Hand-over after the customer visit: deposition tool for 300 mm wafers

The customer runs a memory-chip fab and needs a semi-batch spatial atomic layer deposition system: several wafers at a time pass through separated gas zones and gain thin, even oxide. We expect to build 25 a year. It is a premium product: uptime and film quality count for more than price.

**Output**
- At least 50 wafers an hour with 10 nm of oxide.
- When a reaction chamber is open for cleaning, the tool must carry on at about half rate.

**Process**
- Wafers at 300 to 600 °C, 4 to 10 mbar.
- Aminosilane, ozone, oxygen plasma and nitrogen.
- Nothing metallic may touch a wafer inside a reaction chamber.

**Loading**
- Four closed pods of 25 wafers, up to 9 kg each, set down by overhead vehicles.
- Pod positions 505 mm apart, seats 900 mm above the floor.
- Three coupling pins per seat, at (±115, 80) and (0, −120) mm from the wafer axis.
- Pod doors unlock with two keys 258 mm apart, turned 90°.
- Wafers must stay in filtered air or vacuum from pod to chamber.

**Site**
- Floor space 4.4 m wide by 5.2 m long, ceiling at 3.1 m. Vacuum pumps stand elsewhere.
- The site's rule for electrical passageways: 700 mm clear in front of isolator handles.
- Floor limit 5.5 t in all. The handling gear lifts 2 t at a time.
- 208 V three-phase, 60 kW at most. Cooling water at 20 °C, compressed air at 5 bar, nitrogen and oxygen are piped in.

**Safety**
- Opening a reaction chamber or a gas enclosure must cut heat, process gas and plasma.

Layout, processes and suppliers are open.

**Design reasoning**

**How many wafers turn together**

Fifty wafers an hour is 72 s a wafer. Half rate with one chamber open means two equal reactors, so each must deliver 25 an hour. I take about 0.1 nm a cycle, so 10 nm needs 100 cycles.

Spatial deposition needs relative motion between wafer and gas zones. A straight shuttle must stop and reverse, and needs its own length again at each end. A turntable gives one cycle a turn and never reverses. With six wafers on a table, a reactor has 6/25 h = 14.4 min for each batch. At 240 rpm, 100 turns take 25 s; at 60 rpm, 100 s. Either leaves most of the time for swapping and heating.

Six pockets on a radius of 330 mm stand 330 mm apart. Their mouths are 304 mm, which leaves 26 mm between them, and the table is 1000 mm across. One table of twelve would need a radius of 637 mm and be 1.6 m across, and the tool would stop whenever it was opened. So: two reactors, six pockets each.

**A table at 600 °C**

Aluminium is out at this temperature, and metal may not touch the wafer. The table is quartz, 12 mm thick. At 240 rpm a wafer pushes outward with 0.128 kg × 25.1² × 0.33 m = 27 N, so each 301.4 mm pocket has an upright wall 1 mm high under a tapered lead-in. Ring grooves in the floor give trapped gas room, so that the wafer doesn't skate on it.

The 316L core that drives the table grows far more than quartz: 60 mm × 17×10⁻⁶ × 580 K = 0.6 mm at the pegs. The three pegs are therefore oval, 11.8 mm along the circle and 10 mm across it, in 12 mm holes. They drive and centre the table but leave it free radially. A wave spring holds the quartz down, so no screw clamps it.

Under the lid, two 60° sectors run 4 mm above the table with nitrogen between. They leave a 53° precursor zone; the rest holds ozone and plasma. At 240 rpm each point of a wafer spends 37 ms in the precursor, at 60 rpm 147 ms. If the film doesn't saturate at full speed, I can slow down fourfold and still meet the batch time.

Thirteen heater rings in four zones sit below a quartz cover. I estimate 9 kW into the lid and 9 kW into the floor, hence an 18 kW heater. Each takes 6 l/min of water, which warms by 9 kW / (0.1 kg/s × 4.19 kJ/kg K) = 21 K.

**A lid that the vacuum closes**

The air presses on the lid with π/4 × 1.281² m² × 101 kPa = 130 kN. No lift should fight that. Two self-locking columns raise the lid by 350 mm; at the bottom their rams sink 5 mm further and let go of it, so the vacuum seats it on its O-ring. The bare lid weighs about 255 kg, with sectors and plasma source about 320 kg, or 3.1 kN against the columns' 6 kN. A hinge would swing that mass over the technician and drag the sectors' skirts against the chamber.

**Between pod and table**

A frog-leg arm carries wafers in vacuum. Links of 400 and 420 mm and a blade centre 320 mm beyond the wrist reach 1120 mm, which is both the load lock's centre and the nearest pocket. Folded, the wafer's edge lies 508 mm from the axis and the fork's tips 512 mm, inside a room of 520 mm radius. Two arms, one above the other, let a finished wafer leave while a fresh one waits. Their coaxial direct drives sit in sealed cups, so no rotating seal is needed there. Three alumina pins with a 60 mm stroke lower the wafer into its pocket.

In the front end, a fixed robot in the middle would have to reach √(757² + 611²) = 973 mm to an outer pod and still enter it straight. A track of 1560 mm covers the 1515 mm between the outer ports and keeps the links at 280 mm. An ironless linear motor drives it, because its magnets don't pull on the carriage. The robot's 300 mm lift covers a pod's 25 slots.

Each port docks the pod by 70 mm, turns its keys, draws the door back 45 mm and lowers it 350 mm; the door is 307 mm high, so it clears the opening.

**Room to stand at the isolators**

The power towers face the front end's rear wall. If the transfer chamber's faces all lay at 560 mm, the tower doors would have only about 445 mm. I give the chamber necks, to 810 mm toward the locks and 660 mm toward the reactors. The doors then have 753 mm and the isolator handles 707 mm.

Both modules have the same hand, so frame, tower and gas box are common. Only the reactor body differs: the left one docks by a second slit and keeps the first behind a blanked valve, which has no job today.

**Making 25 a year**

No large part earns a steel mould at this volume.
- Chambers, the transfer and reactor lids and the sectors are portal-milled from 6061; the round lock lids are turned.
- Frames are sawn and welded steel tube; skins and boxes are laser-cut and folded sheet, with open flanges that need no tooling.
- Shafts and metal pins are turned, in stainless steel where they see vacuum.
- The shelf bracket, four a tool and 100 a year, is cast in A356 and machined on its seats. Its cheeks and ribs would waste most of a block.
- The shelf cover is formed ABS over one tool.

I buy the slit valves, motors, bearings, shaft seals, lifting columns, filters, flow controllers, generators and switchgear.

**Order of assembly**

The front frame is welded and takes its track, robot, filters and panels; the ports are built on the bench and bolted on. The transfer chamber goes onto its stand with arms, valves and locks. Each module's base is welded, then takes the reactor with its spindle, heaters, table and nozzles, then the lid, gas box and tower. On site the sections join at their slit valves.

**Check against the brief**

- Output of 50 an hour: to be tested. I estimate about 60.
- Half rate with one chamber open: provided by layout, since each reactor has its own gate, gas box and supply; the rate itself is to be tested.
- 300 to 600 °C and 4 to 10 mbar: to be tested, with film evenness and gas separation. On paper 600 °C falls short: the heater's 18 kW only cover the losses, and six cold wafers a batch take another 0.77 kg × 0.83 kJ/kg K × 580 K / 864 s = 0.4 kW. Before release I must work out a stronger heater, for which the site's 60 kW leave 7 kW between both modules, or cut the losses.
- No metal on the wafer in the chamber: met. It touches quartz and alumina only. In the load lock, though, it cools on an aluminium floor. That cools it quickly, but the customer must still be asked whether aluminium may touch its back there; if not, the floor needs a quartz or alumina plate.
- Pod interfaces: dimensions met, at 505 mm pitch, 900 mm seats, the given pins, and keys 258 mm apart that turn 90°. A 9 kg pod puts 88 N × 84 mm = 7.4 N m on the dock slide, whose rating is to be checked; stiffness to be tested. The way down for overhead vehicles is open, but each port needs an optical link to clear the handover.
- Filtered air or vacuum all the way: provided. Two filter units give 1440 m³/h; particle counts to be tested.
- Floor space and ceiling: met, at about 3.95 × 4.71 m of 4.4 × 5.2 m, and 2.795 m high under 3.1 m.
- 700 mm at the handles: 707 mm as drawn, but only about 701 mm over screw heads, and welded frames vary by more than that last 1 mm. Before release the heads must be sunk into the lock plate and the distance measured on a built tool. Nothing more may be mounted on that wall.
- Mass: estimated at 4.5 t dry; a sum of the sections comes nearer 4.7 t. A module is about 1.45 t. Both limits, 5.5 t and 2 t, hold on estimate; to be weighed.
- Power: met with the 18 kW heaters. Two modules at 66 A and the front end at 14 A make 146 A × 208 V × √3 = 53 kW of the 60 kW.
- Cut-off on opening: switches on lid, plasma hood and gas box door act through a safety relay. The ozone generator's case has no switch in that loop and needs one. To be tested. This doesn't cool a table at 600 °C, so before release the lid needs a lock that keeps it shut until the table is cool enough to touch; each cleaning stop grows by that wait.
- Price: not costed.
- Uptime: not shown; the service intervals of heaters, seals and bellows have to be worked out.

Two more weak spots. Under vacuum a solid 80 mm lid would sag about 0.3 mm at its centre, and the plasma well adds to that, which eats into the 4 mm gap; the sag with the well must be worked out, and the lid thickened if too little is left. And the raised lid leaves only 212 mm between the sectors' skirts and the chamber's rim, which is tight for lifting out a table 1 m across. That is about 18 kg of brittle quartz, handled at arm's length under a 320 kg lid: before release the raised lid needs a positive lock and the table a carrier, to be tried in that gap. The model doesn't have any of these changes yet: it still has the 18 kW heaters with their present losses, and lacks both lid locks, the table carrier, the ports' optical links, the ozone switch and the sunk screws.

design.py (build123d, millimetres) builds the pieces and their assembly, and ends with product, the parts list, where each made piece names the folder of its shop programs. Its other words: bodies: what moves as one, the first standing still; joins: how the copies of a body hold; joints: a tree, each at 0 in the pose drawn; stops: copies that meet at the end of a range; loops: pins that close a linkage; couples: gears, screws, belts and cables; followers: pushed along until they touch; springs: their two ends; order: each copy with the way it comes from, and how far; show: about six seconds of the product at work; prop: only held or worked on; yearly: how many are made in a year; spec: the ratings, loads, sizes and flows of such a product; drives: what moves each axis; tools: tool points with their payload; harnesses: wires and cables with their ends, holds and runs, cut to length. Part 1 of 10:

FILE: design.py
"""Semi-batch spatial ALD system for 300 mm wafers: front end with four load ports, two load locks, transfer chamber and two process modules."""
import math
from collections import defaultdict, namedtuple

from build123d import *


UP, DOWN, RIGHT, LEFT, BACK, FRONT = (0, 0, 1), (0, 0, -1), (1, 0, 0), (-1, 0, 0), (0, 1, 0), (0, -1, 0)
SIDES = (-1, 1)
HERE, FLIP = Location(), Rot(180, 0, 0)
ADD, CUT = Mode.ADD, Mode.SUBTRACT

# Materials and finishes
STEEL, SHEET_STEEL, SS304, SS316 = "mild steel S235", "steel DC01", "stainless steel 304", "stainless steel 316L"
ALU, SHEET_ALU, QUARTZ, ALUMINA, FKM = "aluminium 6061-T6", "aluminium 5052-H32", "quartz glass", "ceramic Al2O3", "rubber FKM"
GREY, WHITE, MID_GREY, BLACK = "#b6b7b7 paint", "#d4d5d2 paint", "#9b9a96 paint", "black paint"
CREAM, CREAM_PAINT, BLACK_PLASTIC, GREY_PLASTIC = "#e4e2d3 plastic", "#e4e2d3 paint", "black plastic", "#a4a6a6 plastic"
BRIGHT, STAINLESS, SCREW_STEEL = "aluminium", "stainless steel", "blackened steel"

# Fasteners and seals
PITCH = {3: 0.5, 4: 0.7, 5: 0.8, 6: 1, 8: 1.25, 9: 0.75, 10: 1.5, 12: 1.75, 14: 1, 16: 2, 22: 1, 30: 1, 40: 1.5}
CLEARANCE = {3: 3.4, 4: 4.5, 5: 5.5, 6: 6.6, 8: 9, 10: 11, 12: 13.5}
CAP_HEAD = {3: 5.5, 4: 7, 5: 8.5, 6: 10, 8: 13, 10: 16, 12: 18}
SQUEEZE, DOVETAIL = 0.25, (-0.35, 1.35, 0.92, 0.08)  # of an O-ring's cord; the dovetail's corners are measured from the ring's bore
PRESS, BEARING_PRESS = 0.03, 0.012  # interference of a pressed pin, and of a bearing's seat
SKIN, THIN = 2, 1.5  # sheet that is tapped, and sheet that is not
FOOT_PLATE_T, WELD_LAND = 12, 8
PILOT_H, PILOT_PLAY = 3, 0.1  # spigots that centre a flange
WATER_D, WATER_THREAD, WATER_PORT_DEEP, WATER_SPOT_D, WATER_SPOT_DEEP = 11.8, (13.16, 1.337), 12, 26, 40  # G1/4
FEEDTHROUGH_THREAD, FEEDTHROUGH_SEAL, EYE_THREAD, EYE_DEEP = (40, 1.5), (44, 3), (16, 2), 32
FACE_SEAL_THREAD, BEAD_D, BEAD_H, BEAD_CREST, GASKET_T = (14.29, 1.411), 7.85, 0.4, 0.4, 0.7  # face seal 1/4, with a metal gasket between two beads
FACE_SEAL_NOSE, FACE_SEAL_MALE_L, FACE_SEAL_DEEP, FACE_SEAL_NUT = (12.2, 4.8), 15.7, 12.7, (19.05, 20.6)
ROOF_GLAND, TOWER_GLAND = (20, 11.4), (40, 27.5)  # hole and cable
GROMMET_HOLE, GROMMET_WAYS = 16, [(0, 0), (0, 40)]  # the mains pass the filter deck to the main switch and back
REGULATOR_STUD, REGULATOR_H, FLOW_SWITCH_H = (8, 10), 90, 70

# Wafer and slit 300
WAFER_D, WAFER_T = 300, 0.775
SLIT_W, SLIT_H, SLIT_Z = 336, 50, 1128
SLIT_CUT = (SLIT_W + 6, SLIT_H, 5)  # wider by its round corners
SLIT_TUNNEL = (SLIT_W + 12, SLIT_H + 12, 16)  # through a thick wall, for a long cutter
BLADE_T, BLADE_LIP, BLADE_W, FORK_GAP, FORK_TIP, BLADE_RECESS_D = 2.5, 0.5, 170, 100, 148, 301  # a wafer at 600 C is 300.6 across

# Bought units
Motor = namedtuple("Motor", "d high bore rotor circle")  # direct drives; circle: the rotor's tapped holes
ARM_MOTOR, VACUUM_MOTOR, TABLE_MOTOR = Motor(110, 85, 20, 80, 65), Motor(150, 100, 35, 110, 90), Motor(200, 110, 50, 150, 125)
MOTOR_RIM, MOTOR_RIM_T = 15, 8
BEARINGS = {"CRBT155": (15, 26, 5), "3002": (15, 32, 13), "6002": (15, 32, 9), "6010": (50, 80, 16)}  # the first two are preloaded and take moments: crossed rollers, two angular rows
DIN_RAIL_L, DIN_RAIL_H = 620, 7.5  # top-hat rail 35 x 7.5
DIN_UNITS = {"Breaker": (54, 85, 70), "Contactor": (55, 85, 102), "Power supply": (60, 125, 125), "Controller": (130, 100, 75),
             "Servo drive": (150, 168, 170), "Heater controller": (240, 180, 160), "Terminal strip": (150, 50, 45), "Pilot valves": (100, 90, 70),
             "Safety relay": (35, 100, 115), "Temperature limiter": (22.5, 100, 115), "Circuit protector": (22.5, 100, 115), "Front breaker": (54, 85, 70)}
INTERLOCK, PLUNGER, PLUNGER_Z = (-58, -8, -15, 15, 0, 21), (6, 8), 14  # plunger safety switch, measured from its tip
HANDLE_W, HANDLE_CUT = 66, 67  # of a rotary switch, and the opening through which it looks

# Load port: x from its middle, y from the front panels, z from the floor
PORT_PITCH, PORT_W, PORT_BOTTOM, PORT_TOP = 505, 470, 120, 1385
PORT_XS = [(k - 1.5) * PORT_PITCH for k in range(4)]
BULKHEAD_Y, FRAME_Y = 30, 45
PORT_BOLTS = [(s * 217, z) for s in SIDES for z in (150, 1357)]
SEAT_Z, DOCK_T, DOCK_STROKE = 900, 12, 70
DOOR_W, DOOR_H, DOOR_T, DOOR_Y, DOOR_Z = 365, 307, 12, 35, SEAT_Z + 166.5  # port door for a 300 mm pod
DOOR_BACK, DOOR_RIM, DOOR_PULL, DOOR_DROP = DOOR_Y + DOOR_T, 8, 45, 350
DOOR_COVER, DOOR_COVER_DEEP = (-170, 170, 1000, 1210), 42
POD_Y = DOOR_Y - 166 - DOCK_STROKE  # the wafers' axis, undocked
POD_PINS = [(-115, POD_Y + 80), (115, POD_Y + 80), (0, POD_Y - 120)]  # kinematic coupling of a 300 mm pod
SEAT_SENSORS = [(-88, POD_Y + 25), (88, POD_Y + 25), (0, POD_Y - 35)]
SENSOR_HEADINGS, SENSOR_TAIL = (0, 180, 90), 4  # of their leads
CLAMP_Y, CLAMP_STROKE, CLAMP_SWING = POD_Y + 70, 5, 90
KEY_X, SUCKER_D = 129, 54
NOSE_THREAD, NOSE_L = (22, 1), 7  # of the key actuators and the clamp cylinder
DOOR_PINS = [(-70, DOOR_Z + 105), (70, DOOR_Z - 105)]
LAMP_W, LAMP_H, LAMP_Z, LAMPS, LAMP_PITCH, LAMP_BOARD_Y = 368, 50, 1315, 9, 37.5, 14
LAMP_BOARD, LAMP_BOARD_T, LAMP_SCREW_X, LAMP_PLUG_X = (LAMP_W - 12, LAMP_H - 8, 3), 1.6, 170, 3.5 * LAMP_PITCH
LAMP_FIELD = (402, 96, 6.5, (0, LAMP_Z + 8))
LAMP_SIGNALS = ["PRESENT", "PLACED", "READY", "LOAD", "UNLOAD", "MANUAL", "RESERVED", "ALARM"]
BEZEL_BOTTOM, BEZEL_OPENING_W, BEZEL_OPENING_TOP, SPLAY = 856, 396, 1247, 17
REBATE_BOTTOM, REBATE_Y = SEAT_Z - 4, DOOR_Y + 0.5  # the pod's flange stops just short of the rebate's floor when its door meets the port door
POD_REBATE = (BEZEL_OPENING_W, BEZEL_OPENING_TOP - REBATE_BOTTOM, 6, (0, (BEZEL_OPENING_TOP + REBATE_BOTTOM) / 2))
SPLAY_X, SPLAY_TOP = BEZEL_OPENING_W / 2 - 1, BEZEL_OPENING_TOP - SPLAY - 2
SHELF_W, SHELF_FRONT, SHELF_R, SHELF_BOTTOM, SHELF_SHOULDER, SHELF_TOP = 410, -437, 85, 749, 848, 880
SHELF_SCREWS = [(-56, -320), (56, -90)]
SHELF_TABLE_Z, COVER_T, COVER_GAP = 833, 3, 0.5
COVER_W, COVER_FRONT, COVER_R, COVER_BOTTOM = 400, -235, 38, 58
LINK_WINDOW, LINK_WINDOW_Z = 50, 243
Slide = namedtuple("Slide", "length wide body table high")  # guided air slides; table: its length
DOCK_SLIDE, LIFT_SLIDE, PULL_SLIDE = Slide(170, 60, 33, 90, 55), Slide(520, 50, 40, 110, 70), Slide(115, 44, 22, 60, 40)
DOCK_SLIDE_Y, LIFT_SLIDE_X, LIFT_SLIDE_Z, PULL_SLIDE_Y = -250, -90, 460, -112
DOOR_ARM_T, DOOR_ARM_Z = 16, 650
DOCK_SLOT = (DOCK_SLIDE.wide + 8, 298, 4, (0, -190))
DOOR_SCREW_X, DOOR_SCREW_Z, MAPPER_T, BARB_L = 160, 1130, 1.5, 8
BRACKET_BOTTOM, BRACKET_WALL, BRACKET_PAD = 250, 14, 2
PORT_VALVES_AT, PORT_VALVES, PORT_STATIONS = (105, 600), (126, 90, 50), [18 * (k - 3) for k in range(7)]
ACCESS_Y, ARM_LOOM_X, DOOR_LOOM_Y, LAMP_LOOM_X, PORT_FEED_X, PORT_FEED_Z = -390, 15, 68, 159, 150, 190
ARM_SLOT = (DOOR_ARM_T + 20, DOOR_DROP + 76, 8, (7, DOOR_ARM_Z - DOOR_DROP / 2))  # for the door arm and its loom
CABLE_SLOTS = [(44, 14, 6.5, (LAMP_PLUG_X + 8, LAMP_Z)), (20, 70, 8, (LAMP_LOOM_X, 755)), (24, 70, 8, (PORT_FEED_X, PORT_FEED_Z))]

# Front end
FRONT_W, FRONT_H, FRONT_BOTTOM = 2300, 2400, 58
FRONT_D = 1000
SIDE_DEEP, SEAM, LOCK_PLATE_T = 20, 4, 12
SIDE_TAB, SIDE_TAB_YS = 40, (150, 850)
FRAME_X, FRAME_BACK, FRAME_TOP = FRONT_W / 2 - SIDE_DEEP, FRONT_D - LOCK_PLATE_T, FRONT_H - SKIN
RAIL_TUBE, POST_TUBE, JAMB_TUBE = (50, 50, 3), (100, 50, 4), (70, 50, 4)
POST_X, POST_YS = FRAME_X - 50, (FRAME_Y + 25, FRAME_BACK - 25)
BASE_RAIL_Z, DECK_RAIL_Z, VENT_RAIL_Z, TOP_RAIL_Z = FRONT_BOTTOM + 25, 1528, 1968, FRAME_TOP - 25
SIDE_SEAM_Z = DECK_RAIL_Z - 25 - SKIN
LONG_RAIL_L, CROSS_RAIL_L = 2 * (POST_X - 50), POST_YS[1] - POST_YS[0] - 50
FLOOR_Z, DECK_Z = BASE_RAIL_Z + 25 + SKIN, DECK_RAIL_Z + 25 + SKIN
DECK = (25 - FRAME_X, FRAME_X - 25, POST_YS[0] + 26, POST_YS[1] - 26)
IONISER_Y, POWER_LOOM_X, SIGNAL_LOOM_X = 200, -380, 300
GEAR_Y, GEAR_RAIL_ZS, GEAR_LOOM_ZS = FRAME_BACK - 50 - SKIN, (2290, 2030), (2170, 1860)
ROOF_MAINS_AT, ROOF_AIR_AT, ROOF_HATCH = (-1050, 875), (420, 740), (-380, 380, 640, FRAME_BACK)
MAIN_SWITCH_Z, MAIN_SWITCH = 1330, (90, 100, 118)  # on the left rear post
PANEL_X, LINTEL_Z, KICK_Z = 1020, 1392, 216
VENT_X, VENT_BRIDGE, VENT_Z, VENT_H = 980, 44, 1886, 102
POST_FITTING_X, LIGHT_Z, LIGHT_D, LIGHT_TIER, STOP_Z, SOCKET_Z = -1074, 1985, 84, 42, 1647, 482
SOCKET_D = 9  # thread of the wrist strap socket
EARTH_STUD_Z, LUG_T = SOCKET_Z - 110, 0.8
LOCK_PLATE_Z = (940, 1280)
SERVICE_DOOR, HINGE_ZS, LATCH_Y, LATCH_Z, DOOR_SWITCH_T = (150, 880, 200, 1450), (400, 1250), 848, 1000, 23
FILTER_W, FILTER_D, FILTER_H, FILTER_X, FILTER_Y = 875, 575, 300, 500, 500

# Track, front robot and aligner
TRACK_Y, TRACK_L, TRACK_GAUGE, TRACK_TRAVEL, BED_T = 480, 1940, 220, 780, 25
BED_Z = FLOOR_Z + BED_T
GUIDE_H, GUIDE_RAIL_H, GUIDE_SPAN = 30, 17.5, 200  # profile rail 20
RAIL_EDGE_YS, RAIL_EDGE_H = (TRACK_GAUGE / 2 + 10, TRACK_GAUGE / 2 + 20), 3
YOKE, YOKE_SLOT, YOKE_SCREW_Y, COIL_L, COIL_BAR = (-52, 22, 0, 28), (-38, 22, 9.5, 18.5), -45, 210, (24, 41, 2, 40)  # ironless linear motor: y and z from, to
COIL_Y = sum(COIL_BAR[:2]) / 2
BED_L, OVERTRAVEL, BUFFER_Y, BUFFER_Z, BUFFER_STROKE, BUFFER_TIP, BUFFER_BLOCK_H = 2090, 10, -68, 42, 25, 68, 60  # a buffer's tip is measured from the middle of its block
SADDLE, SADDLE_Z = (320, 300, 10), BED_Z + GUIDE_H
ROBOT_X = PORT_XS[1]
ROBOT_BASE_Z, ROBOT_DECK_Z, COLUMN_TOP, COLUMN_D = SADDLE_Z + 25, SADDLE_Z + 75, 640, 290
COLUMN_FOOT_Z, COLUMN_T = ROBOT_DECK_Z - 10, 1
COLUMN_INLET, TUBE_INLET = (36, 140, ROBOT_DECK_Z + 95), (22, -45, 45)  # for the cables: diameter, angle, height
CHAIN_X, CHAIN_Y, CHAIN_R, CHAIN_PITCH, CHAIN_LINKS, CHAIN_END = 140, 205, 75, 46, 7, 40
CHAIN_OUTSIDE, CHAIN_INSIDE, CHAIN_SPLIT = (28, 73), (21, 57), 22
CHAIN_H = 2 * CHAIN_R + CHAIN_OUTSIDE[0]
SPINE_X, SPINE_T, SCREW_X, SCREW_LEAD, LIFT_MOTOR_AT = -90, 20, 85, 10, (20, 95)
LIFT_STROKE, LIFTED = 300, 200
MOTOR_PLATE, MOTOR_PLATE_T, MOTOR_PLATE_SCREW_X, BELT_TAKE_UP = (120, 62), 10, 48, 2.5  # the plate slides so far each way
LIFT_BELT_ANGLE = math.degrees(math.atan2(LIFT_MOTOR_AT[1], LIFT_MOTOR_AT[0] - SCREW_X))
LIFT_FOOT_Z = ROBOT_DECK_Z + 26 + LIFTED
TURN_MOTOR_Z = COLUMN_TOP + 22 + LIFTED
TURRET_Z, TURRET_T, TURRET_LEAD_R = TURN_MOTOR_Z + ARM_MOTOR.high, 12, 13
UPPER_LINK_Z, UPPER_LINK_H, FORE_LINK_H, LINK_L = TURRET_Z + TURRET_T + ARM_MOTOR.high, 34, 28, 280
FORE_LINK_Z = UPPER_LINK_Z + UPPER_LINK_H + 5
WRIST_Z, WRIST_T, FRONT_BLADE_L = FORE_LINK_Z + FORE_LINK_H + 5, 8, 360
SHOULDER_ANGLE, SHOULDER_SWING = 110, 87  # of the upper link to the line of reach, drawn in
BELT_PITCH, BELT_W, BELT_T = 5, 10, 2
PULLEYS = {"Shoulder pulley": (56, 16), "Elbow pulley": (28, 38), "Elbow post pulley": (16, 15), "Wrist pulley": (32, 38), "Screw pulley": (20, 15 - PRESS), "Motor pulley": (20, 14 - PRESS)}  # teeth, bore
PULLEY_FLAT, SHAFT_KEY_W, SHAFT_KEY_PROUD, LIFT_BELT_Z = 1.5, 5, 2, -30  # pulleys sit on flats, the lift motor's on a key 5 x 5
TURRET_TOP = TURRET_T + ARM_MOTOR.high + UPPER_LINK_H - 6
FLATS = {"Turret": (16, TURRET_TOP - BELT_W - 3, TURRET_TOP), "Elbow post": (15, FORE_LINK_H + 9, FORE_LINK_H + 22), "Link hub": (38, 2, 26)}  # diameter, from, to
ALIGNER_X, ALIGNER_Y, ALIGNER_Z = -620, 835, 1080

# Slit valves
VALVE_W, VALVE_T, VALVE_FLANGE, VALVE_UP, VALVE_DOWN, GATE_STROKE = 440, 80, 12, 97, 138, 70
VALVE_BOLTS = [(s * 206, SLIT_Z + z) for s in SIDES for z in (-100, 30)]
SLIT_SEAL = (SLIT_W + 24, SLIT_H + 24, 18, 4)
BLANK_W, BLANK_T = 510, 10

# Load locks and transfer chamber
UNDER_Z = SLIT_Z - VALVE_DOWN  # underside of all chambers
HUB_ROOM_R, HUB_ROOM_HALF, HUB_SEAL = 520, 78, (1064, 7)
HUB_FACES = [(0, 560), (45, 560), (90, 560), (135, 560), (180, 560), (210, 600), (247.5, 560), (292.5, 560), (330, 600)]  # angle, distance
LOCK_ANGLE, LOCK_R, LOCK_HALF = 17.5, 1120, 220
HUB_LOCK_R, HUB_REACTOR_R, HUB_NECK = 810, 660, 232  # the necks set the modules back, for 750 of working room at the towers' doors
HUB_BODY_FACES = [(0, 560), (-45, HUB_NECK), (45, HUB_REACTOR_R), (135, HUB_NECK), (90, 560), (45, HUB_NECK), (135, HUB_REACTOR_R), (225, HUB_NECK), (180, 560), (210, 600),
                  (180 - LOCK_ANGLE, HUB_NECK), (270 - LOCK_ANGLE, HUB_LOCK_R), (270 + LOCK_ANGLE, HUB_LOCK_R), (LOCK_ANGLE, HUB_NECK), (330, 600)]
LOCK_X, LOCK_Y = LOCK_R * math.sin(math.radians(LOCK_ANGLE)), FRONT_D + VALVE_T + LOCK_HALF
LOCK_FACE_R = LOCK_R - HUB_LOCK_R - VALVE_T
HUB_X, HUB_Y = PORT_XS[2], LOCK_Y + LOCK_R * math.cos(math.radians(LOCK_ANGLE))
WAFER_SEAT_Z, RIM_Z, LOCK_LID_T, LOCK_ROOM_D, LOCK_SEAL = SLIT_Z - 20, SLIT_Z + 52, 25, 350, (360, 4)
LOCK_FLOOR_Z, PEDESTAL_D, LOCK_SLIT_R = SLIT_Z - 34, 220, 15
LOCK_WATER = [((-LOCK_HALF, -90, 1070), (LOCK_HALF, -90, 1070))]
HUB_SLITS = {45: HUB_REACTOR_R, 135: HUB_REACTOR_R, 270 - LOCK_ANGLE: HUB_LOCK_R, 270 + LOCK_ANGLE: HUB_LOCK_R}
SLIT_MOUTH_L, DEEP_TUNNEL = 180, (*SLIT_TUNNEL[:2], 24)  # beyond its mouth a tunnel takes a thicker cutter
HUB_PUMPING_Y, HUB_SHAFT_BORE, HUB_EYE_R = 400, 76, 450
STAND_TUBE, TIE_TUBE, STAND_SPAN, HUB_REGULATOR_AT = (60, 60, 4), (40, 60, 3), 600, (-380, -100)
SKID_YS, SKID_FEET_YS = (-1060, 340), (-1010, 300)  # the skids reach forward under the locks
ROUGHING_D, ROUGHING_SEAL, ROUGHING_AT, GAUGE_AT, VENT_AT, RELIEF_AT = 38, (46, 4), (0, -150), (140, 60), (-140, 60), (140, -20)
STUD_THREAD, STUD_L, STUD_DEEP, STUD_BORE, STUD_SEAL = (14.29, 1.411), 14, 18, 8, (16, 2.5)  # straight thread 9/16-18, with an O-ring in the stud's shoulder
PURGE_ORIFICE, SHAFT_PURGE_ORIFICE = 0.6, 0.2  # pass 10 and 1 slm of nitrogen from 3 bar

# Pin lifts
PIN_STROKE, PIN_R, PIN_L, PIN_WELL_D, PIN_SEAL, PIN_FLANGE_D, PIN_FLANGE_T = 60, 40, 84, 104, (112, 4), 148, 14
BELLOWS_L, BELLOWS_DS, PIN_SKIRT_L, SPIDER_Z, PIN_HOLE_D, PIN_WELL_TOP = 96, (19, 37), 126, 2, 8, UNDER_Z + PIN_STROKE + 25
WELD_LIP_W, WELD_LIP_T = 2.5, 0.5
STEM_COLLAR_Z = -PIN_FLANGE_T - BELLOWS_L
PIN_NOSE_THREAD, PIN_NOSE_L, PIN_SKIRT_Z = (45, 1.5), 12, -PIN_FLANGE_T - PIN_SKIRT_L
STEM_THREAD = (8, PITCH[8], STEM_COLLAR_Z - 25, STEM_COLLAR_Z - 16)

# Frog-leg arms: z from the slits' middle, the upper one is the lower turned over
FROG_UPPER, FROG_FORE, FROG_WRIST, FROG_BLADE_L, FROG_FOLDED, FROG_STRETCHED = 400, 420, 30, 320, 150, 15
FROG_TEETH, FROG_MODULE, FROG_BACKLASH = 30, 2, 0.04
FOREARM_Z, FOREARM_T, OUTER_ARM_Z, INNER_ARM_Z, FROG_ARM_T, FROG_WRIST_Z, FROG_BLADE_Z, FROG_WRIST_TOP = -22, 10.5, -70, -46, 22, -11, -7, -3
FROG_BORE, FROG_SEAT_D, FROG_SLIP = *BEARINGS["CRBT155"][:2], 0.01  # both rings of a preloaded bearing slip into place, and are clamped by their faces
FROG_BEARING_ZS, FROG_FACE_D, FROG_SHOULDER_D = (-17.5, -12.5), 18.5, 22  # the last two bear on the inner and on the outer ring
FROG_PIN_THREAD, FROG_PIN_HEAD, FROG_PINS = 14, 3, {"Frog pin": (17, 27), "Wrist pin": (8, 14.5)}  # length of the ground shank, and to the tip
ELBOW_SEAT_Z, WRIST_SEAT_Z = FROG_BEARING_ZS[1] - FROG_PINS["Frog pin"][0] - 1, FROG_BEARING_ZS[0] + FROG_PINS["Wrist pin"][0] + 1  # the floors of the shanks' seats
RETAINER_THREAD, RETAINER_THREAD_L, RETAINER_H = 30, 4.2, 4.5
SPANNER_HOLE_D, PIN_SPANNER_R, RETAINER_SPANNER_R = 2, 5, 13
CUP_D, CUP_BORE, CUP_H, CUP_FLOOR, CUP_BOLT_R, CUP_SEAL, CUP_LEAD_R = 250, 186, 150, 15, 116, (196, 4), 83

# Reactor: origin on the floor under the table's axis, x toward the power tower
REACTOR_R, REACTOR_ROOM_R, REACTOR_FLOOR_Z, REACTOR_SEAL = 660, 540, 1040, (1274, 7)
SLIT_ANGLES, SLIT_FACE_R = {"left": (45, -45), "right": (-45,)}, 710  # the first faces the transfer chamber
LID_T, CEILING_Z, LID_STROKE, COLUMN_X = 60, 1160, 355, 755
LID_FLOAT, LID_GUIDE_D, LID_GUIDE_THREAD = 5, 16, (12, 18)  # the rams sink so far under the shut lid, which slides on two shoulder screws
SLIT_LUG, LID_EAR, LUG_L, LUG_FILLET = (SLIT_FACE_R, VALVE_W + 10, 5), (COLUMN_X + 35, 110, 15), 200, 20  # of a lug: reach, width, corner
TABLE_D, TABLE_T, TABLE_BORE, POCKETS, POCKET_D, POCKET_R = 1000, 12, 60, 6, 301.4, 330
POCKET_DEEP, POCKET_WALL, POCKET_MOUTH_D = 2, 1, 304  # the mouth leads a wafer in; the upright wall under it takes the wafer's 27 N at 240 rpm
CORE_KEYS, KEY_HOLE_D, KEY_HOLE_R = 3, 12, 60
CORE_KEY, CORE_KEY_R = (11.8, 10), KEY_HOLE_R - 0.3  # oval pegs, close along the circle and free across it; at 600 C they have moved out by 0.6
CORE_KEY_Z, CORE_POST_D, CORE_POST_Z, TABLE_SPRING = WAFER_SEAT_Z - 1, 56, WAFER_SEAT_Z + 3, (136, 147, 8)
CORE_DOWEL, CORE_DOWEL_AT, CORE_DOWEL_DEEP, DOWEL_PRESS_D, DOWEL_SLIP_D = (6, 16), (0, 15), 10, 5.98, 6.02
POCKET_LEDGE = 5.5  # the flat that carries the wafer's edge
GROOVE_ANGLE, GROOVE_RS = 4, [(POCKET_D / 2 - POCKET_LEDGE) * k / 10 for k in range(11)]  # rings in the floor inside it, so that a wafer doesn't skate on gas
GROOVE_DEEP = GROOVE_RS[1] * math.tan(math.radians(GROOVE_ANGLE))
TABLE_Z = WAFER_SEAT_Z - TABLE_T
CORE_D, CORE_Z, SECTOR_GAP, SECTOR_SPAN, SECTOR_ANGLES, SECTOR_INNER_R = 148, 1074, 4, 60, (115, 228), 140
SKIRT_GAP = 2  # of a sector's skirt to the heater wall, the chamber's wall and the floor
NOZZLE_D, NOZZLE_Z, NOZZLE_TIP_R, NOZZLE_FACE_R, INLET_R = 12, 1122, 150, 656, 706
NOZZLE_GROOVE, NOZZLE_GROOVE_Z = (420, NOZZLE_D + 10, 10.5, (SECTOR_INNER_R + 215, 0)), NOZZLE_Z + 10
NOZZLE_SEAT, NOZZLE_BORE, NOZZLE_COLLAR, NOZZLE_SEAL = 24, 12.2, (18, 8), (24, 3)
COLLAR_SEAT_D, PORT_THREAD, PORT_DEEP, PORT_FLATS = 18.2, (24, 1.5), 20, 40
COLLAR_FLAT, PORT_HEAD, ELBOW_STUB = 8.5, 14, 20  # the collar's flat, from its axis, keeps the jets looking down
PORT_TIP = PORT_HEAD + FACE_SEAL_MALE_L
PORT_COUPLING = (PORT_TIP - FACE_SEAL_NOSE[1], PORT_HEAD + 3)
NUT_MOUTH = PORT_TIP + GASKET_T - FACE_SEAL_DEEP
PORT_NOSE = (NOZZLE_COLLAR[1] - NOZZLE_SEAT, -5.5)
NOZZLE_TIP_Z, JET_D, JETS, JET_PITCH = NOZZLE_TIP_R - NOZZLE_FACE_R + NOZZLE_SEAT, 0.5, 32, 10
JET_ZS = [NOZZLE_TIP_Z + 25 + k * JET_PITCH for k in range(JETS)]
NOZZLE_FLAT, NOZZLE_GLAND = (200, 48), (NOZZLE_SEAL[0] + 2.6 * NOZZLE_SEAL[1], (1 - SQUEEZE) * NOZZLE_SEAL[1])
NOZZLES = {"Precursor": 160, "First separation": SECTOR_ANGLES[0], "Second separation": SECTOR_ANGLES[1], "Plasma gas": 10, "Ozone": 275}  # each has a free way out for its whole length
EXHAUST_ANGLES, EXHAUST_R, EXHAUST_SEAL, THROTTLE_T = (185, 73), 570, (78, 4), 50
EXHAUST_BORE, EXHAUST_BAY_D, EXHAUST_TUBE_D = 70, 110, 76
ISO_FLANGE_D, ISO_FLANGE_T, ISO_BOLT_R = 130, 12, 55  # ISO-F63
ANGLE_VALVE_D, ANGLE_VALVE_L, ANGLE_VALVE_LEG = 90, 290, 88
HEATER_ZONES = [(140, 170, 201, 232, 263), (294, 325, 357), (388, 418, 446), (467, 488)]  # radii of the rings, closer toward the cold rim; the lift pins pass between them
HEATER_RS, HEATER_D, HEATER_Z, HEATER_COVER_Z, HEATER_WALL_R, COMB_ANGLES = sum(HEATER_ZONES, ()), 12, 1070, 1084, 506, (0, 120, 240)
COMB_L, COMB_R, COMB_TOP = 364, 310, HEATER_Z - 2
SKIRT_RS = (HEATER_WALL_R + SKIRT_GAP, REACTOR_ROOM_R - SKIRT_GAP)
HEATER_WALL_T, HEATER_COVER_T, WALL_SEAT_DEEP, COMB_T, COMB_SEAT, COMB_SEAT_DEEP, BOSS_D = 6, 6, 4, 12, (COMB_L + 8, 13, 4), 8, 220
COVER_STUDS, COVER_STUD_D, COVER_STUD_H, COVER_HOLE_D = [(0, s * 98) for s in SIDES], 10, 4, 11
COMB_VEE_Z = HEATER_Z - HEATER_D / 2 - COMB_T * (math.sqrt(2) - 1)  # the rings lie in square vees with round roots
WATER_XS, FLOOR_WATER_Z, LID_WATER_YS, LID_WATER_Z, LID_EYE_R = (-420, -170, 90), UNDER_Z + 26, (350, 175, -175, -350), RIM_Z + LID_T / 2, 600
WATER_VEE_X, WATER_VEE_L, WATER_VEE_ANGLE = 200, 460, 22  # two drillings between the slits' lugs, which meet under the plasma zone
WATER_REACH = {off: math.floor(math.sqrt(REACTOR_R ** 2 - (abs(off) + WATER_SPOT_D / 2) ** 2)) - 1 for off in (*WATER_XS, *LID_WATER_YS)}  # to a passage's spot face
FLOOR_WATER = [[(x, s * WATER_REACH[x], FLOOR_WATER_Z) for s in SIDES] for x in WATER_XS]
LID_WATER = [[(s * WATER_REACH[y], y, LID_WATER_Z) for s in SIDES] for y in LID_WATER_YS]
SEAL_SHAFT_D, FLUID_SEAL, FLUID_SEAL_Z, SPINDLE_NUT, CASE_PILOT_D, CASE_FLANGE_D = 45, (84, 34), 945, (70, 11), 100, 190
PURGE_THREAD, PURGE_SEAL, PURGE_STEM_L, PURGE_AT = (8, 1), (9, 1.5), 30, (0, 1 - CASE_FLANGE_D / 2, UNDER_Z - 8)
LANTERN_DS, LANTERN_H, LANTERN_HOLE_D, LANTERN_HOLE_Z = (68, 78), UNDER_Z + PILOT_H + 0.4 - FLUID_SEAL_Z - FLUID_SEAL[1], 3, 3.5
SPINDLE_D, CASE_Z, CASE_D, CASE_SEAL, SPINDLE_BEARING_ZS, TABLE_MOTOR_Z = 50, 800, 280, (116, 4), (820, 914), 665
SPINDLE_NUT_Z = SPINDLE_BEARING_ZS[1] + BEARINGS["6010"][2]
SPINDLE_THREAD = (SPINDLE_D, 1.5, SPINDLE_NUT_Z + SPINDLE_NUT[1] + 1, SPINDLE_NUT_Z + 1)
PLASMA_L, PLASMA_W, PLASMA_SEAT_Z, PLASMA_WINDOW_T, PLASMA_RIM = 350, 210, 1174, 19, 24
PLASMA_FLOOR_Z = PLASMA_SEAT_Z + PLASMA_WINDOW_T
WINDOW_BED_T, WINDOW_PAD_T, WINDOW_PAD_GAP, WINDOW_BAND = 0.5, 3, 2, 8.5  # the window lies on a PTFE bed outside its seal, under a foam pad
PLASMA_LEDGE_Z = PLASMA_SEAT_Z - WINDOW_BED_T
PLASMA_R, INSULATOR, INSULATOR_T = 50, (290, 158, 5), 3
COIL_D, COIL_WALL, COIL_ENDS, COIL_NUT, COIL_GRIP = 6, 0.5, [(60, -15), (-60, -15)], (14, 24), 12  # its bore passes the lid's 6 l/min
CLAMP_T, CLAMP_SCREW_X, SHIELD, SHIELD_T, SHIELD_TAB_W = 8, PLASMA_L / 2 + 36, (148, 82), 1, 24
PLASMA_BOX_H, HEATER_LEAD_ANGLE, HEATER_LEAD_BORE, HEATER_LEAD_DEEP = 120, 160, 30, 24
REACTOR_GAUGES = {"Vacuum gauge": (522, 0), "Wide range gauge": (518, -70)}

# Process module, in the reactor's coordinates
MODULE_OFFSET = (HUB_REACTOR_R + VALVE_T + SLIT_FACE_R) / math.sqrt(2)
BEAM_TUBE, MAST_TUBE, SLIM_TUBE = (80, 80, 5), (60, 60, 4), (40, 40, 3)
BASE_Z, BASE_TOP, BASE_CHAMFER = FRONT_BOTTOM + 40, FRONT_BOTTOM + 80, 720
BASE_CORNER = BASE_CHAMFER * math.sqrt(2) - COLUMN_X
LEGS, LEG_ARM, LEG_PAD_T = [(140, -COLUMN_X, 90), (672, -346, 135), (-140, COLUMN_X, -90), (-COLUMN_X, 160, 0)], 150, 20  # x, y, heading of the pad
TOWER_X0, TOWER_X1, TOWER_Y0, TOWER_Y1, TOWER_DOOR_DEEP = 1240, 1640, -290, 410, 30
TOWER_FLOOR_Z = BASE_TOP + 6
TOWER_MAINS_AT = (1290, 130)
STOREYS = {"Lower": (TOWER_FLOOR_Z, 1158), "Middle": (1162, 1860), "Upper": (1864, 2775)}
TOWER_RAIL_ZS = (1720, 2560)
TOWER_BEAM_Y, MAST_X, TOWER_LOOM_X = 230, TOWER_X0 - 30, TOWER_X0 + 32
MAST_HOLES = [(-2, 1688), *((12, z) for z in range(1366, 1660, 18))]
TOP_HOOD, TOP_HOOD_DEEP, TOP_HOOD_SCREWS = (TOWER_X0, 1635, 2322, 2795), 190, [(1290, 2778), (1580, 2778), (1435, 2342)]
MID_HOOD, MID_HOOD_DEEP, MID_HOOD_SCREWS = (TOWER_X0, 1535, 1875, 2319), 130, [(1292, 2302), (1478, 2302), (1385, 1895)]
VENT_COVER, VENT_COVER_T, HATCH = (1460, 1608, 1383, 1835), 5, (1250, 1358, 1350, 1616)
GRIPS, GRIP_W, GRIP_H = [(-50, 2428), (250, 2428)], 90, 75
DOOR_PULLS = {"Lower": (90, 55, -155, 1048), "Middle": (120, 100, -145, 1528)}  # width, height, y, z
DOOR_SWITCH_ZS, ISOLATOR_DEEP, BRIDGE_ZS = {"Middle": 1500, "Upper": 2100}, 70, (1270, 1450)
ISOLATORS = [(50, 1572), (110, 1465), (-10, 1455), (20, 1282)]
RF_BAY = (916, MAST_X - 32, TOWER_Y0, 110)
UTILITY_X0, UTILITY_X1, UTILITY_Y, UTILITY_BOTTOM, UTILITY_TOP, UTILITY_DOOR = 972, 1484, -520, 80, 765, (1003, 1422, 192, 713)
HOSE_PLATE_X, CORNER_COVER_ZS, CORNER_FOLD_X, CORNER_SEAM_Z = TOWER_X1 - SKIN, (55, 760), 1599, 375
CORNER_HOLES = [(1503, 85), (1572, 85), (1555, 735), (1555, 750)]
HOSES = {"Water feed hose": (1250, -385, 868, 42), "Water return hose": (1290, -440, 818, 42), "Air hose": (1130, -340, 908, 16)}  # x, y, height, d
HOSE_WALL, HOSE_BEND, HOSE_PLATE_TOP = 1.5, 120, 925
HEADERS = {"feed": HOSES["Water feed hose"][:2], "return": HOSES["Water return hose"][:2]}  # the water manifold's two rooms
WATER_BLOCK, WATER_BLOCK_T, HEADER_D, HEADER_DEEP, HEADER_PORT_R, REGULATOR_AT = (1205, 1325, -476, -349), 36, 39, 20, 14, (1230, -450)
WATER_BLOCK_Z, HEADER_THREAD, CIRCUITS = 600, (9.73, 0.907), ["generator", "floor", "lid"]  # G1/8
HEADER_PORTS = {f"{use} {header}": (x + HEADER_PORT_R * way[0], y + HEADER_PORT_R * way[1]) for header, (x, y) in HEADERS.items()
                for use, way in zip(CIRCUITS + ["switch"] * (header == "return"), (RIGHT, BACK, LEFT, FRONT))}
GATE_POST_U, GATE_POST_R, POST_TOP = 295, 736, 1790
CONTROL_BOX, CONTROL_BOX_R, DISPLAY, CROSSBAR_Z = (-275, 275, 1423, 1787), 780, (-100, 40, 1572, 1708), 1303
SIDE_POST_Y, SIDE_POST_XS, TALL_POST_XS = -COLUMN_X - 20, (-350, 205), (-COLUMN_X, -350)
SIDE_COVER, END_COVER, COVER_BAND_Z, SIDE_CAP_X = (-300, 268, 430, 1528), (385, 535, 430, 1505), 1350, -416
HOSE_TRUNK, HOSE_TRUNK_R, END_BOX = (GATE_POST_U + 20, END_COVER[0], 280, 1715), GATE_POST_R - 20, (*END_COVER[:2], 1510, 1692)
OVERHEAD_Z, OVERHEAD_Y, BRACE_X, BRACE_ANGLE = 2385, -TOWER_BEAM_Y, 690, 45
GAS_BOX, GAS_BOX_Z = (-795, -120, -1100, -315), (1875, 2505)
GAS_STICKS, GAS_DROP_Y = {"Precursor": (-588, 950), "First separation": (-552, 930), "Second separation": (-516, 950), "Plasma gas": (-480, 910)}, -860  # x, height of the run
GAS_BENDS = {"Precursor": [(-480, -300), (-480, 241)], "First separation": [(-430, -300), (-430, 300)], "Second separation": [], "Plasma gas": [(-480, -155), (590, -155), (680, -100)]}
GAS_BRIDGES = {"Plasma gas": 1065}  # the height at which a line passes over the loom
GAS_BORE, GAS_TUBE, MANIFOLD_X, MANIFOLD_W, MANIFOLD_T, GAS_INLET_Z = 4.6, (6.35, 0.9, 20), -534, 144, 30, 12  # the tube: diameter, wall, bend
METER_PORTS, GAS_VALVE_Y, GAS_INLET_Y = (GAS_DROP_Y, GAS_DROP_Y + 92), GAS_DROP_Y + 118, GAS_DROP_Y + 150
MOUNT_W, MOUNT_SCREWS, SIDE_PORT, C_SEAL, VEE_D, VEE_ANGLE = 28.6, 21.8, 7.75, (7.4, 0.6), 4, 30  # surface mount 1.125, and the slanted drillings under it
PRECURSOR_JACKET_D, OZONE_JACKET_D, OZONE_BEND, OZONE_NUT_H = 20, 34, 28, 18
RACK_Y, RACK_XS, RACK_POST_XS, RACK_BOTTOM, RACK_TOP, PROFILE = -1010, (-400, 298), (-62, 198), 80, 840, 80
OZONE_BOX, OZONE_BOX_Z, OZONE_OUTLET = (-336, 16, -1000, -815), (985, 1243), (-305, -930)
GAS_DOOR_SWITCH_Z, EXTRACT_SWITCH_AT, STATION_Z, STATION, EARTH_LUG_AT = 2300, (-700, 2400), 1500, (60, 170, 55), (600, 30)
CONDUIT_TUBE = (1, 90)  # wall, bend
CONDUITS = {"Heater conduit": ([(MAST_X - 30, -TOWER_BEAM_Y, 2305), (1090, -TOWER_BEAM_Y, 2305), (990, -295, 2315), (330, -310, 2335), (190, -520, 2060), (110, -735, 1900), (110, -735, 1775)], 40),
            "Control conduit": ([(230, OVERHEAD_Y, OVERHEAD_Z - 40), (230, OVERHEAD_Y, 2260), (250, -390, 2000), (420, -615, 1890), (420, -615, 1787)], 36)}

# Wiring
PLUGS = {"fitting": (12, 0), "M8": (11, 30), "M12": (15, 40), "M12 power": (18, 46), "M23": (28, 64), "M40": (40, 90)}  # the socket's collar, and how far the plug stands out
COLLAR_H, FERRULE_L, TERMINAL_H, TIE_SPAN, TIE_HOLE_D, LOOM_BEND = 3, 5, 22, 12, 4, 50
CORE_COLOURS = ["brown", "blue", "black", "white", "grey", "pink", "red", "violet", "green", "yellow", "orange", "turquoise"]
HOSE_BORES = {3: 2, 4: 2.5, 6: 4, 8: 5, 10: 7}
PHASES, MAINS, SUPPLY, MOTOR = ["L1", "L2", "L3"], ["L1", "L2", "PE"], ["+24V", "0V"], ["U", "V", "W", "PE", "ENC+", "ENC-"]
BUS, STOP_CHAIN = [*SUPPLY, "CAN H", "CAN L"], ["STOP 11", "STOP 12", "STOP 21", "STOP 22"]
LINK, LINK_AT, ENABLE = [*BUS[2:], *STOP_CHAIN, "STOP BACK 1", "STOP BACK 2"], (100, -330, 11), ["ENABLE+", "ENABLE-"]
PIN_REEDS, WIDE_GAUGE = [*SUPPLY, "PINS DOWN", "PINS UP"], [*SUPPLY, "PRESSURE", "ATMOSPHERE"]
FRONT_CHANNELS = {"logic": 2, "bus": 3, "left ports": 2, "right ports": 2, "ioniser": 2, "sensors": 2}  # amps at which each 24 V channel trips: 2 ahead of 0.14 mm2, 3 ahead of 0.25
MODULE_CHANNELS = {"logic": 2, "bus": 2, "local bus": 3, "gas": 2, "vaporiser": 3, "throttles": 3, "jacket": 3, "sensors": 2}
TERMINALS = {"Breaker": {"line": (-14, -1), "load": (14, -1)},  # along the rail, and on top (1) or underneath (-1)
             "Front breaker": {"line": (-14, -1), "load": (14, -1)},
             "Circuit protector": {"in": (0, -1), "channels": (0, -1)},
             "Contactor": {"line": (-18, -1), "load": (2, -1), "coil": (21, -1)},
             "Power supply": {"mains": (-15, -1), "out": (15, -1)},
             "Terminal strip": {"inlet": (0, 1), "upper loads": (50, 1), "controls": (-52, -1), "feed": (-25, -1), "fused": (0, -1), "switched": (25, -1), "loads": (55, -1)},
             "Controller": {"supply": (-52, -1), "local bus": (-25, -1), "inputs": (8, -1), "bus": (42, -1)},
             "Servo drive": {"mains": (30, 1), "bus": (55, 1), "motors": (0, -1)},
             "Heater controller": {"zones": (-20, -1), "mains": (50, -1), "bus": (90, -1)},
             "Pilot valves": {"bus": (-30, 1), "upper outlets": (0, 1), "air": (30, 1), "outlets": (10, -1), "gas supply": (40, -1)},
             "Safety relay": {"loops": (0, -1), "coil": (0, -1), "upper loops": (0, 1)},
             "Temperature limiter": {"contact": (0, -1), "sensor": (0, -1)}}
UPPER_TIER = {("Safety relay", "coil"): 70, ("Pilot valves", "gas supply"): 40, ("Temperature limiter", "sensor"): 70, ("Circuit protector", "channels"): 70}
SOCKETS = {  # kind, place and way out, on each piece
    **{name: {label: ("fitting" if label.endswith(("air", "outlets")) else "ferrule", (x, side * DIN_UNITS[name][1] / 2, UPPER_TIER.get((name, label), TERMINAL_H)), (0, side, 0))
              for label, (x, side) in ends.items()}
       for name, ends in TERMINALS.items()},
    "Port valve terminal": {label: (kind, (x, side * PORT_VALVES[1] / 2, 16), (0, side, 0)) for side, ends in (
        (1, {"lift": "fitting", "lift reeds": "M8 4", "dock": "fitting", "clamp": "fitting", "dock reeds": "M8 4", "switches": "M12 8", "lamps": "M12 12"}),
        (-1, {"pull": "fitting", "pull reeds": "M8 4", "keys": "fitting", "ejector": "fitting", "mapper": "M8 3", "bus": "M12 4", "air": "fitting"}))
                            for x, (label, kind) in zip(PORT_STATIONS, ends.items())} | {"encoder": ("M12 8", (PORT_STATIONS[0], 28, PORT_VALVES[2]), UP)},
    "Door lift cylinder body": {"air": ("fitting", (250, -LIFT_SLIDE.wide / 2, 16), FRONT), "reeds": ("lead", (250, -LIFT_SLIDE.wide / 2, 30), FRONT),
                                "encoder": ("lead", (244, -LIFT_SLIDE.wide / 2, 22), FRONT)},
    "Door pull cylinder body": {"air": ("fitting", (-26, -PULL_SLIDE.wide / 2, 15), FRONT), "reeds": ("lead", (-10, -PULL_SLIDE.wide / 2, 15), FRONT)},
    "Dock cylinder body": {"air": ("fitting", (DOCK_SLIDE.length / 2, -23, 20), RIGHT), "reeds": ("lead", (DOCK_SLIDE.length / 2, -11, 20), RIGHT)},
    "Clamp cylinder body": {"air": ("fitting", (0, 0, -28), DOWN)},
    "Key actuator body": {"air": ("fitting", (0, 14, DOOR_BACK - DOOR_LOOM_Y), BACK)},
    "Door pin": {"air": ("fitting", (0, 0, COLLAR_H - DOOR_T - BARB_L), DOWN)},
    "Mapping sensor": {"lead": ("lead", (-ARM_LOOM_X, DOOR_COVER[3] + 1, DOOR_LOOM_Y - DOOR_BACK - DOOR_COVER_DEEP), FRONT)},
    "Seat sensor": {"lead": ("lead", (3, 0, -DOCK_T - SENSOR_TAIL / 2), RIGHT)},
    "Access switch": {"lead": ("lead", (0, 0, 0), DOWN)},
    "Fan filter unit": {"mains": ("M12 power 4", (0, FILTER_D / 2, 255), BACK)},
    "Ioniser bar": {"supply": ("M8 3", (-825, 0, -30), LEFT)},
    "Signal light body": {"lead": ("screw", (0, 100, 0), DOWN)},
    "Stop button": {"lead": ("screw", (0, 9.5, -31), BACK)},
    "Door switch": {"lead": ("lead", (44, 0, -11), RIGHT)},
    "Linear motor coil": {"lead": ("lead", (-COIL_L / 2, COIL_Y, 34), LEFT)},
    "Lift motor case": {"lead": ("lead", (-39, 0, 95), LEFT)},
    "Arm motor stator": {"lead": ("solder", (TURRET_LEAD_R, 0, 0), DOWN)},
    "Aligner motor case": {"lead": ("lead", (-29, 0, -57), LEFT)},
    "Edge sensor": {"lead": ("lead", (-35, 0, 30), LEFT)},
    "Slit valve body": {"pilot": ("M12 5", (118, -428, 37), FRONT), "air": ("fitting", (144, -428, 37), FRONT)},
    "Pin cylinder body": {"air": ("fitting", (0, 0, -112), DOWN), "reeds": ("M8 4", (0, 16, -112), DOWN)},
    "Roughing valve": {"air": ("fitting", (0, 0, -211), DOWN)},
    "Vacuum gauge": {"signal": ("M8 4", (0, 0, -115), DOWN)},
    "Wide range gauge": {"signal": ("M12 4", (0, 0, -95), DOWN)},
    "Gas valve": {"air": ("fitting", (0, 0, 90), UP)},
    "Purge valve": {"air": ("fitting", (0, 0, 90), UP), "gas": ("fitting", (-12, 0, 18), LEFT)},
    "Shaft purge valve": {"air": ("fitting", (0, -83, -PURGE_STEM_L), FRONT), "gas": ("fitting", (0, -10, -PURGE_STEM_L - 12), DOWN)},
    "Nitrogen regulator": {"in": ("fitting", (12, 0, -REGULATOR_H), DOWN), "out": ("fitting", (-4, 0, -REGULATOR_H), DOWN)},
    "Flow switch": {"signal": ("M12 4", (0, 0, -FLOW_SWITCH_H), DOWN)},
    "Wrist strap socket": {"tag": ("solder", (0, -4, -10), FRONT)},
    "Motor feedthrough": {"outside": ("M23 12", (0, 0, -40), DOWN), "inside": ("solder", (0, 0, 13), UP)},
    "Vacuum motor stator": {"lead": ("lead", (VACUUM_MOTOR.bore / 2, 0, 25), LEFT), "onward": ("solder", (CUP_LEAD_R, 0, MOTOR_RIM_T), UP), "foot": ("lead", (CUP_LEAD_R, 0, 0), DOWN)},
    "Table motor stator": {"lead": ("lead", (TABLE_MOTOR.bore / 2, 0, 25), LEFT)},
    "Throttle valve": {"bus": ("M12 4", (0, 140, 4 - THROTTLE_T), DOWN)},
    "Isolation valve": {"air": ("fitting", (0, 15, -ANGLE_VALVE_L), DOWN), "switch": ("M8 4", (0, 32, -ANGLE_VALVE_L), DOWN)},
    "Heater feedthrough": {"zones": ("M40 8", (0, 0, -45), DOWN), "thermocouples": ("lead", (28, 0, -6), RIGHT), "limit": ("lead", (17, 0, -28), RIGHT)},
    "Lid actuator column": {"supply": ("M23 12", (55, 0, 330), DOWN)},
    "Interlock switch": {"lead": ("screw", (INTERLOCK[0], 0, 10), LEFT)},
    "Extract switch": {"lead": ("lead", (-40, 0, 15), LEFT)},
    "Stop station": {"lead": ("screw", (0, -STATION[1] / 2, 15), FRONT)},
    "Main switch": {label: ("ferrule", (x, MAIN_SWITCH[1] / 2, -98), BACK) for label, x in (("line", 18), ("load", -22))},
    "Matching box": {"coax": ("solder", (170, 0, 90), RIGHT), "bus": ("M12 4", (150, 22, 90), RIGHT),
                     "water in": ("fitting", (-60, -100, 30), FRONT), "water out": ("fitting", (-150, 50, 30), LEFT)},
    "RF generator": {"coax": ("mould", (0, 100, 500), UP), "match": ("M12 4", (-40, 100, 480), UP), "mains": ("M23 6", (0, -10, 480), UP), "bus": ("M12 4", (50, -10, 480), UP),
                     "enable": ("M8 4", (50, 40, 480), UP), "water in": ("fitting", (-50, -90, 480), UP), "water out": ("fitting", (-20, -90, 480), UP)},
    "Ozone generator": {"mains": ("M23 6", (-20, -850, OZONE_BOX_Z[0]), DOWN), "bus": ("M12 4", (-55, -850, OZONE_BOX_Z[0]), DOWN), "enable": ("M8 4", (-35, -885, OZONE_BOX_Z[0]), DOWN),
                        **{label: ("fitting", (x, OZONE_BOX[3], FLOOR_WATER_Z), BACK) for label, x in (("water in", -130), ("oxygen", -170), ("water out", -290))}},
    "Flow controller": {"bus": ("M12 4", (0, 0, 128), UP)},
    "Vaporiser": {"bus": ("M12 4", (0, 0, 150), UP), "carrier": ("fitting", (-20, 0, 60), LEFT)},
    "Precursor jacket": {"lead": ("screw", (GAS_BENDS["Precursor"][0][0] + PRECURSOR_JACKET_D / 2, 0, GAS_STICKS["Precursor"][1]), RIGHT)},
    "Zone display": {"lead": ("lead", (-80, 1640, -45), DOWN)},
    "Cabinet fan": {"lead": ("lead", (-60, 0, -12), LEFT)},

    "Isolator block": {"line": ("ferrule", (20, 1240, -58), FRONT), "load": ("ferrule", (50, 1614, -58), BACK), "controls": ("ferrule", (110, 1507, -58), BACK)},
    "Air hose": {"air": ("fitting", (HOSES["Air hose"][0], HOSES["Air hose"][1] + 4, UTILITY_TOP + COLLAR_H), DOWN)}}


# ---- Sketches and features

def radial(r, angle, *z):
    return (r * math.cos(math.radians(angle)), r * math.sin(math.radians(angle)), *z)


def circle_of(r, count, *z, start=0):
    return [radial(r, start + 360 * k / count, *z) for k in range(count)]


def row(count, pitch, middle=0):
    return [middle + (k - (count - 1) / 2) * pitch for k in range(count)]


def outline(points, r=0):
    with BuildSketch() as sketch:
        Polygon(*points, align=None)
        if r:
            fillet(sketch.vertices(), r)
    return sketch.sketch


def oblong(w, h, r=0, at=(0, 0)):
    with BuildSketch() as sketch:
        with Locations(at):
            RectangleRounded(w, h, r) if r else Rectangle(w, h)
    return sketch.sketch


def link_outline(length, r0, r1):
    """Two circles, the first on the origin and the second along x, with their tangents."""
    lean = math.degrees(math.acos((r0 - r1) / length))
    (ax, ay), (bx, by) = radial(r0, lean), radial(r1, lean)
    with BuildSketch() as sketch:
        with BuildLine():
            ThreePointArc((ax, ay), (-r0, 0), (ax, -ay))
            Line((ax, -ay), (length + bx, -by))
            ThreePointArc((length + bx, -by), (length + r1, 0), (length + bx, by))
            Line((length + bx, by), (ax, ay))
        make_face()
    return sketch.sketch


def extrude_z(sketch, z0, z1, mode=ADD):
    extrude(Pos(0, 0, z0) * sketch, z1 - z0, dir=UP, mode=mode)


def extrude_y(sketch, y0, y1, mode=ADD):
    """The sketch is drawn in x and z."""
    extrude(Pos(0, y0, 0) * (Plane.XZ * sketch), y1 - y0, dir=BACK, mode=mode)


def extrude_x(sketch, x0, x1, mode=ADD):
    """The sketch is drawn in y and z."""
    extrude(Pos(x0, 0, 0) * (Plane.YZ * sketch), x1 - x0, dir=RIGHT, mode=mode)


def block(x0, x1, y0, y1, z0, z1, mode=ADD):
    with Locations(((x0 + x1) / 2, (y0 + y1) / 2, (z0 + z1) / 2)):
        Box(abs(x1 - x0), abs(y1 - y0), abs(z1 - z0), mode=mode)


def disc(d, z0, z1, at=((0, 0),), mode=ADD):
    with Locations(*[(x, y, (z0 + z1) / 2) for x, y in at]):
        Cylinder(d / 2, abs(z1 - z0), mode=mode)


def bore(d, z0, z1, at=((0, 0),)):
    disc(d, z0, z1, at, CUT)


def rod(d, start, way, length, mode=ADD):
    with Locations(Plane(start, z_dir=way).location):
        Cylinder(d / 2, length, align=(Align.CENTER, Align.CENTER, Align.MIN), mode=mode)


def drill_point(d, start, way):
    with Locations(Plane(start, z_dir=way).location):
        Cone(d / 2, 0, 0.3 * d, align=(Align.CENTER, Align.CENTER, Align.MIN), mode=CUT)


def turned(z0, *steps, leads=(0, 0), mode=ADD):
    """A stepped round body or bore from z0 on: each step is a diameter and the height at which it ends; leads chamfer its two ends."""
    points, z = [], z0
    for d, end in steps:
        points += [(d / 2, z), (d / 2, end)]
        z = end
    for lead, way in zip(leads, (1, -1)):
        (r, end), *rest = points
        points = ([(r - lead if mode == ADD else r + lead, end), (r, end + way * lead)] if lead else [(r, end)]) + rest
        points.reverse()
    revolve(Plane.XZ * outline([(0, z0), *points, (0, z)]), Axis.Z, mode=mode)


def seal_groove(ring, z, at=((0, 0),), facing_up=True, dovetail=False):
    """The groove of an O-ring (bore, cord) in a face at height z; a dovetail keeps the ring when the joint is opened."""
    inside, cord = ring
    floor = z - (1 - SQUEEZE) * cord * (1 if facing_up else -1)
    r0, r1, mouth1, mouth0 = (inside / 2 + k * cord for k in (DOVETAIL if dovetail else (0, 1.3, 1.3, 0)))
    for x, y in at:
        revolve(Pos(x, y) * (Plane.XZ * outline([(r0, floor), (r1, floor), (mouth1, z), (mouth0, z)])), Axis((x, y, 0), UP), mode=CUT)


def face_seal_bead(crest):
    """The bead of a face seal 1/4; its crest lies in this plane."""
    with Locations(crest.offset(-0.5).location):
        Torus(BEAD_D / 2, 0.5)


def ring_section(d, wall):
    with BuildSketch() as sketch:
        Circle(d / 2)
        if wall:
            Circle(d / 2 - wall, mode=CUT)
    return sketch.sketch


def bent_path(points, r):
    with BuildLine() as path:
        FilletPolyline(*points, radius=r)
    return path.wire()


def pipe(points, d, wall, r):
    sweep(Plane(points[0], z_dir=Vector(points[1]) - Vector(points[0])) * ring_section(d, wall), bent_path(points, r))


def cord_loop(w, h, r, cord):
    path = oblong(w, h, r).wire()
    sweep(Plane(path @ 0, z_dir=path % 0) * ring_section(cord, 0), path)


def box_tube(section, length, mitres=(0, 0)):
    """Hollow section (w along x, h along y, wall) from z = 0 up; a mitre shortens its +x side."""
    w, h, wall = section
    start, end = (w * math.tan(math.radians(m)) for m in mitres)
    extrude_z(oblong(w, h, 1.5 * wall), -abs(start), length + abs(end))
    extrude_z(oblong(w - 2 * wall, h - 2 * wall, 0.5 * wall), -abs(start), length + abs(end), CUT)
    if any(mitres):
        extrude_y(outline([(-w, -start), (w, start), (w, length - end), (-w, length + end)]), -h, h, Mode.INTERSECT)
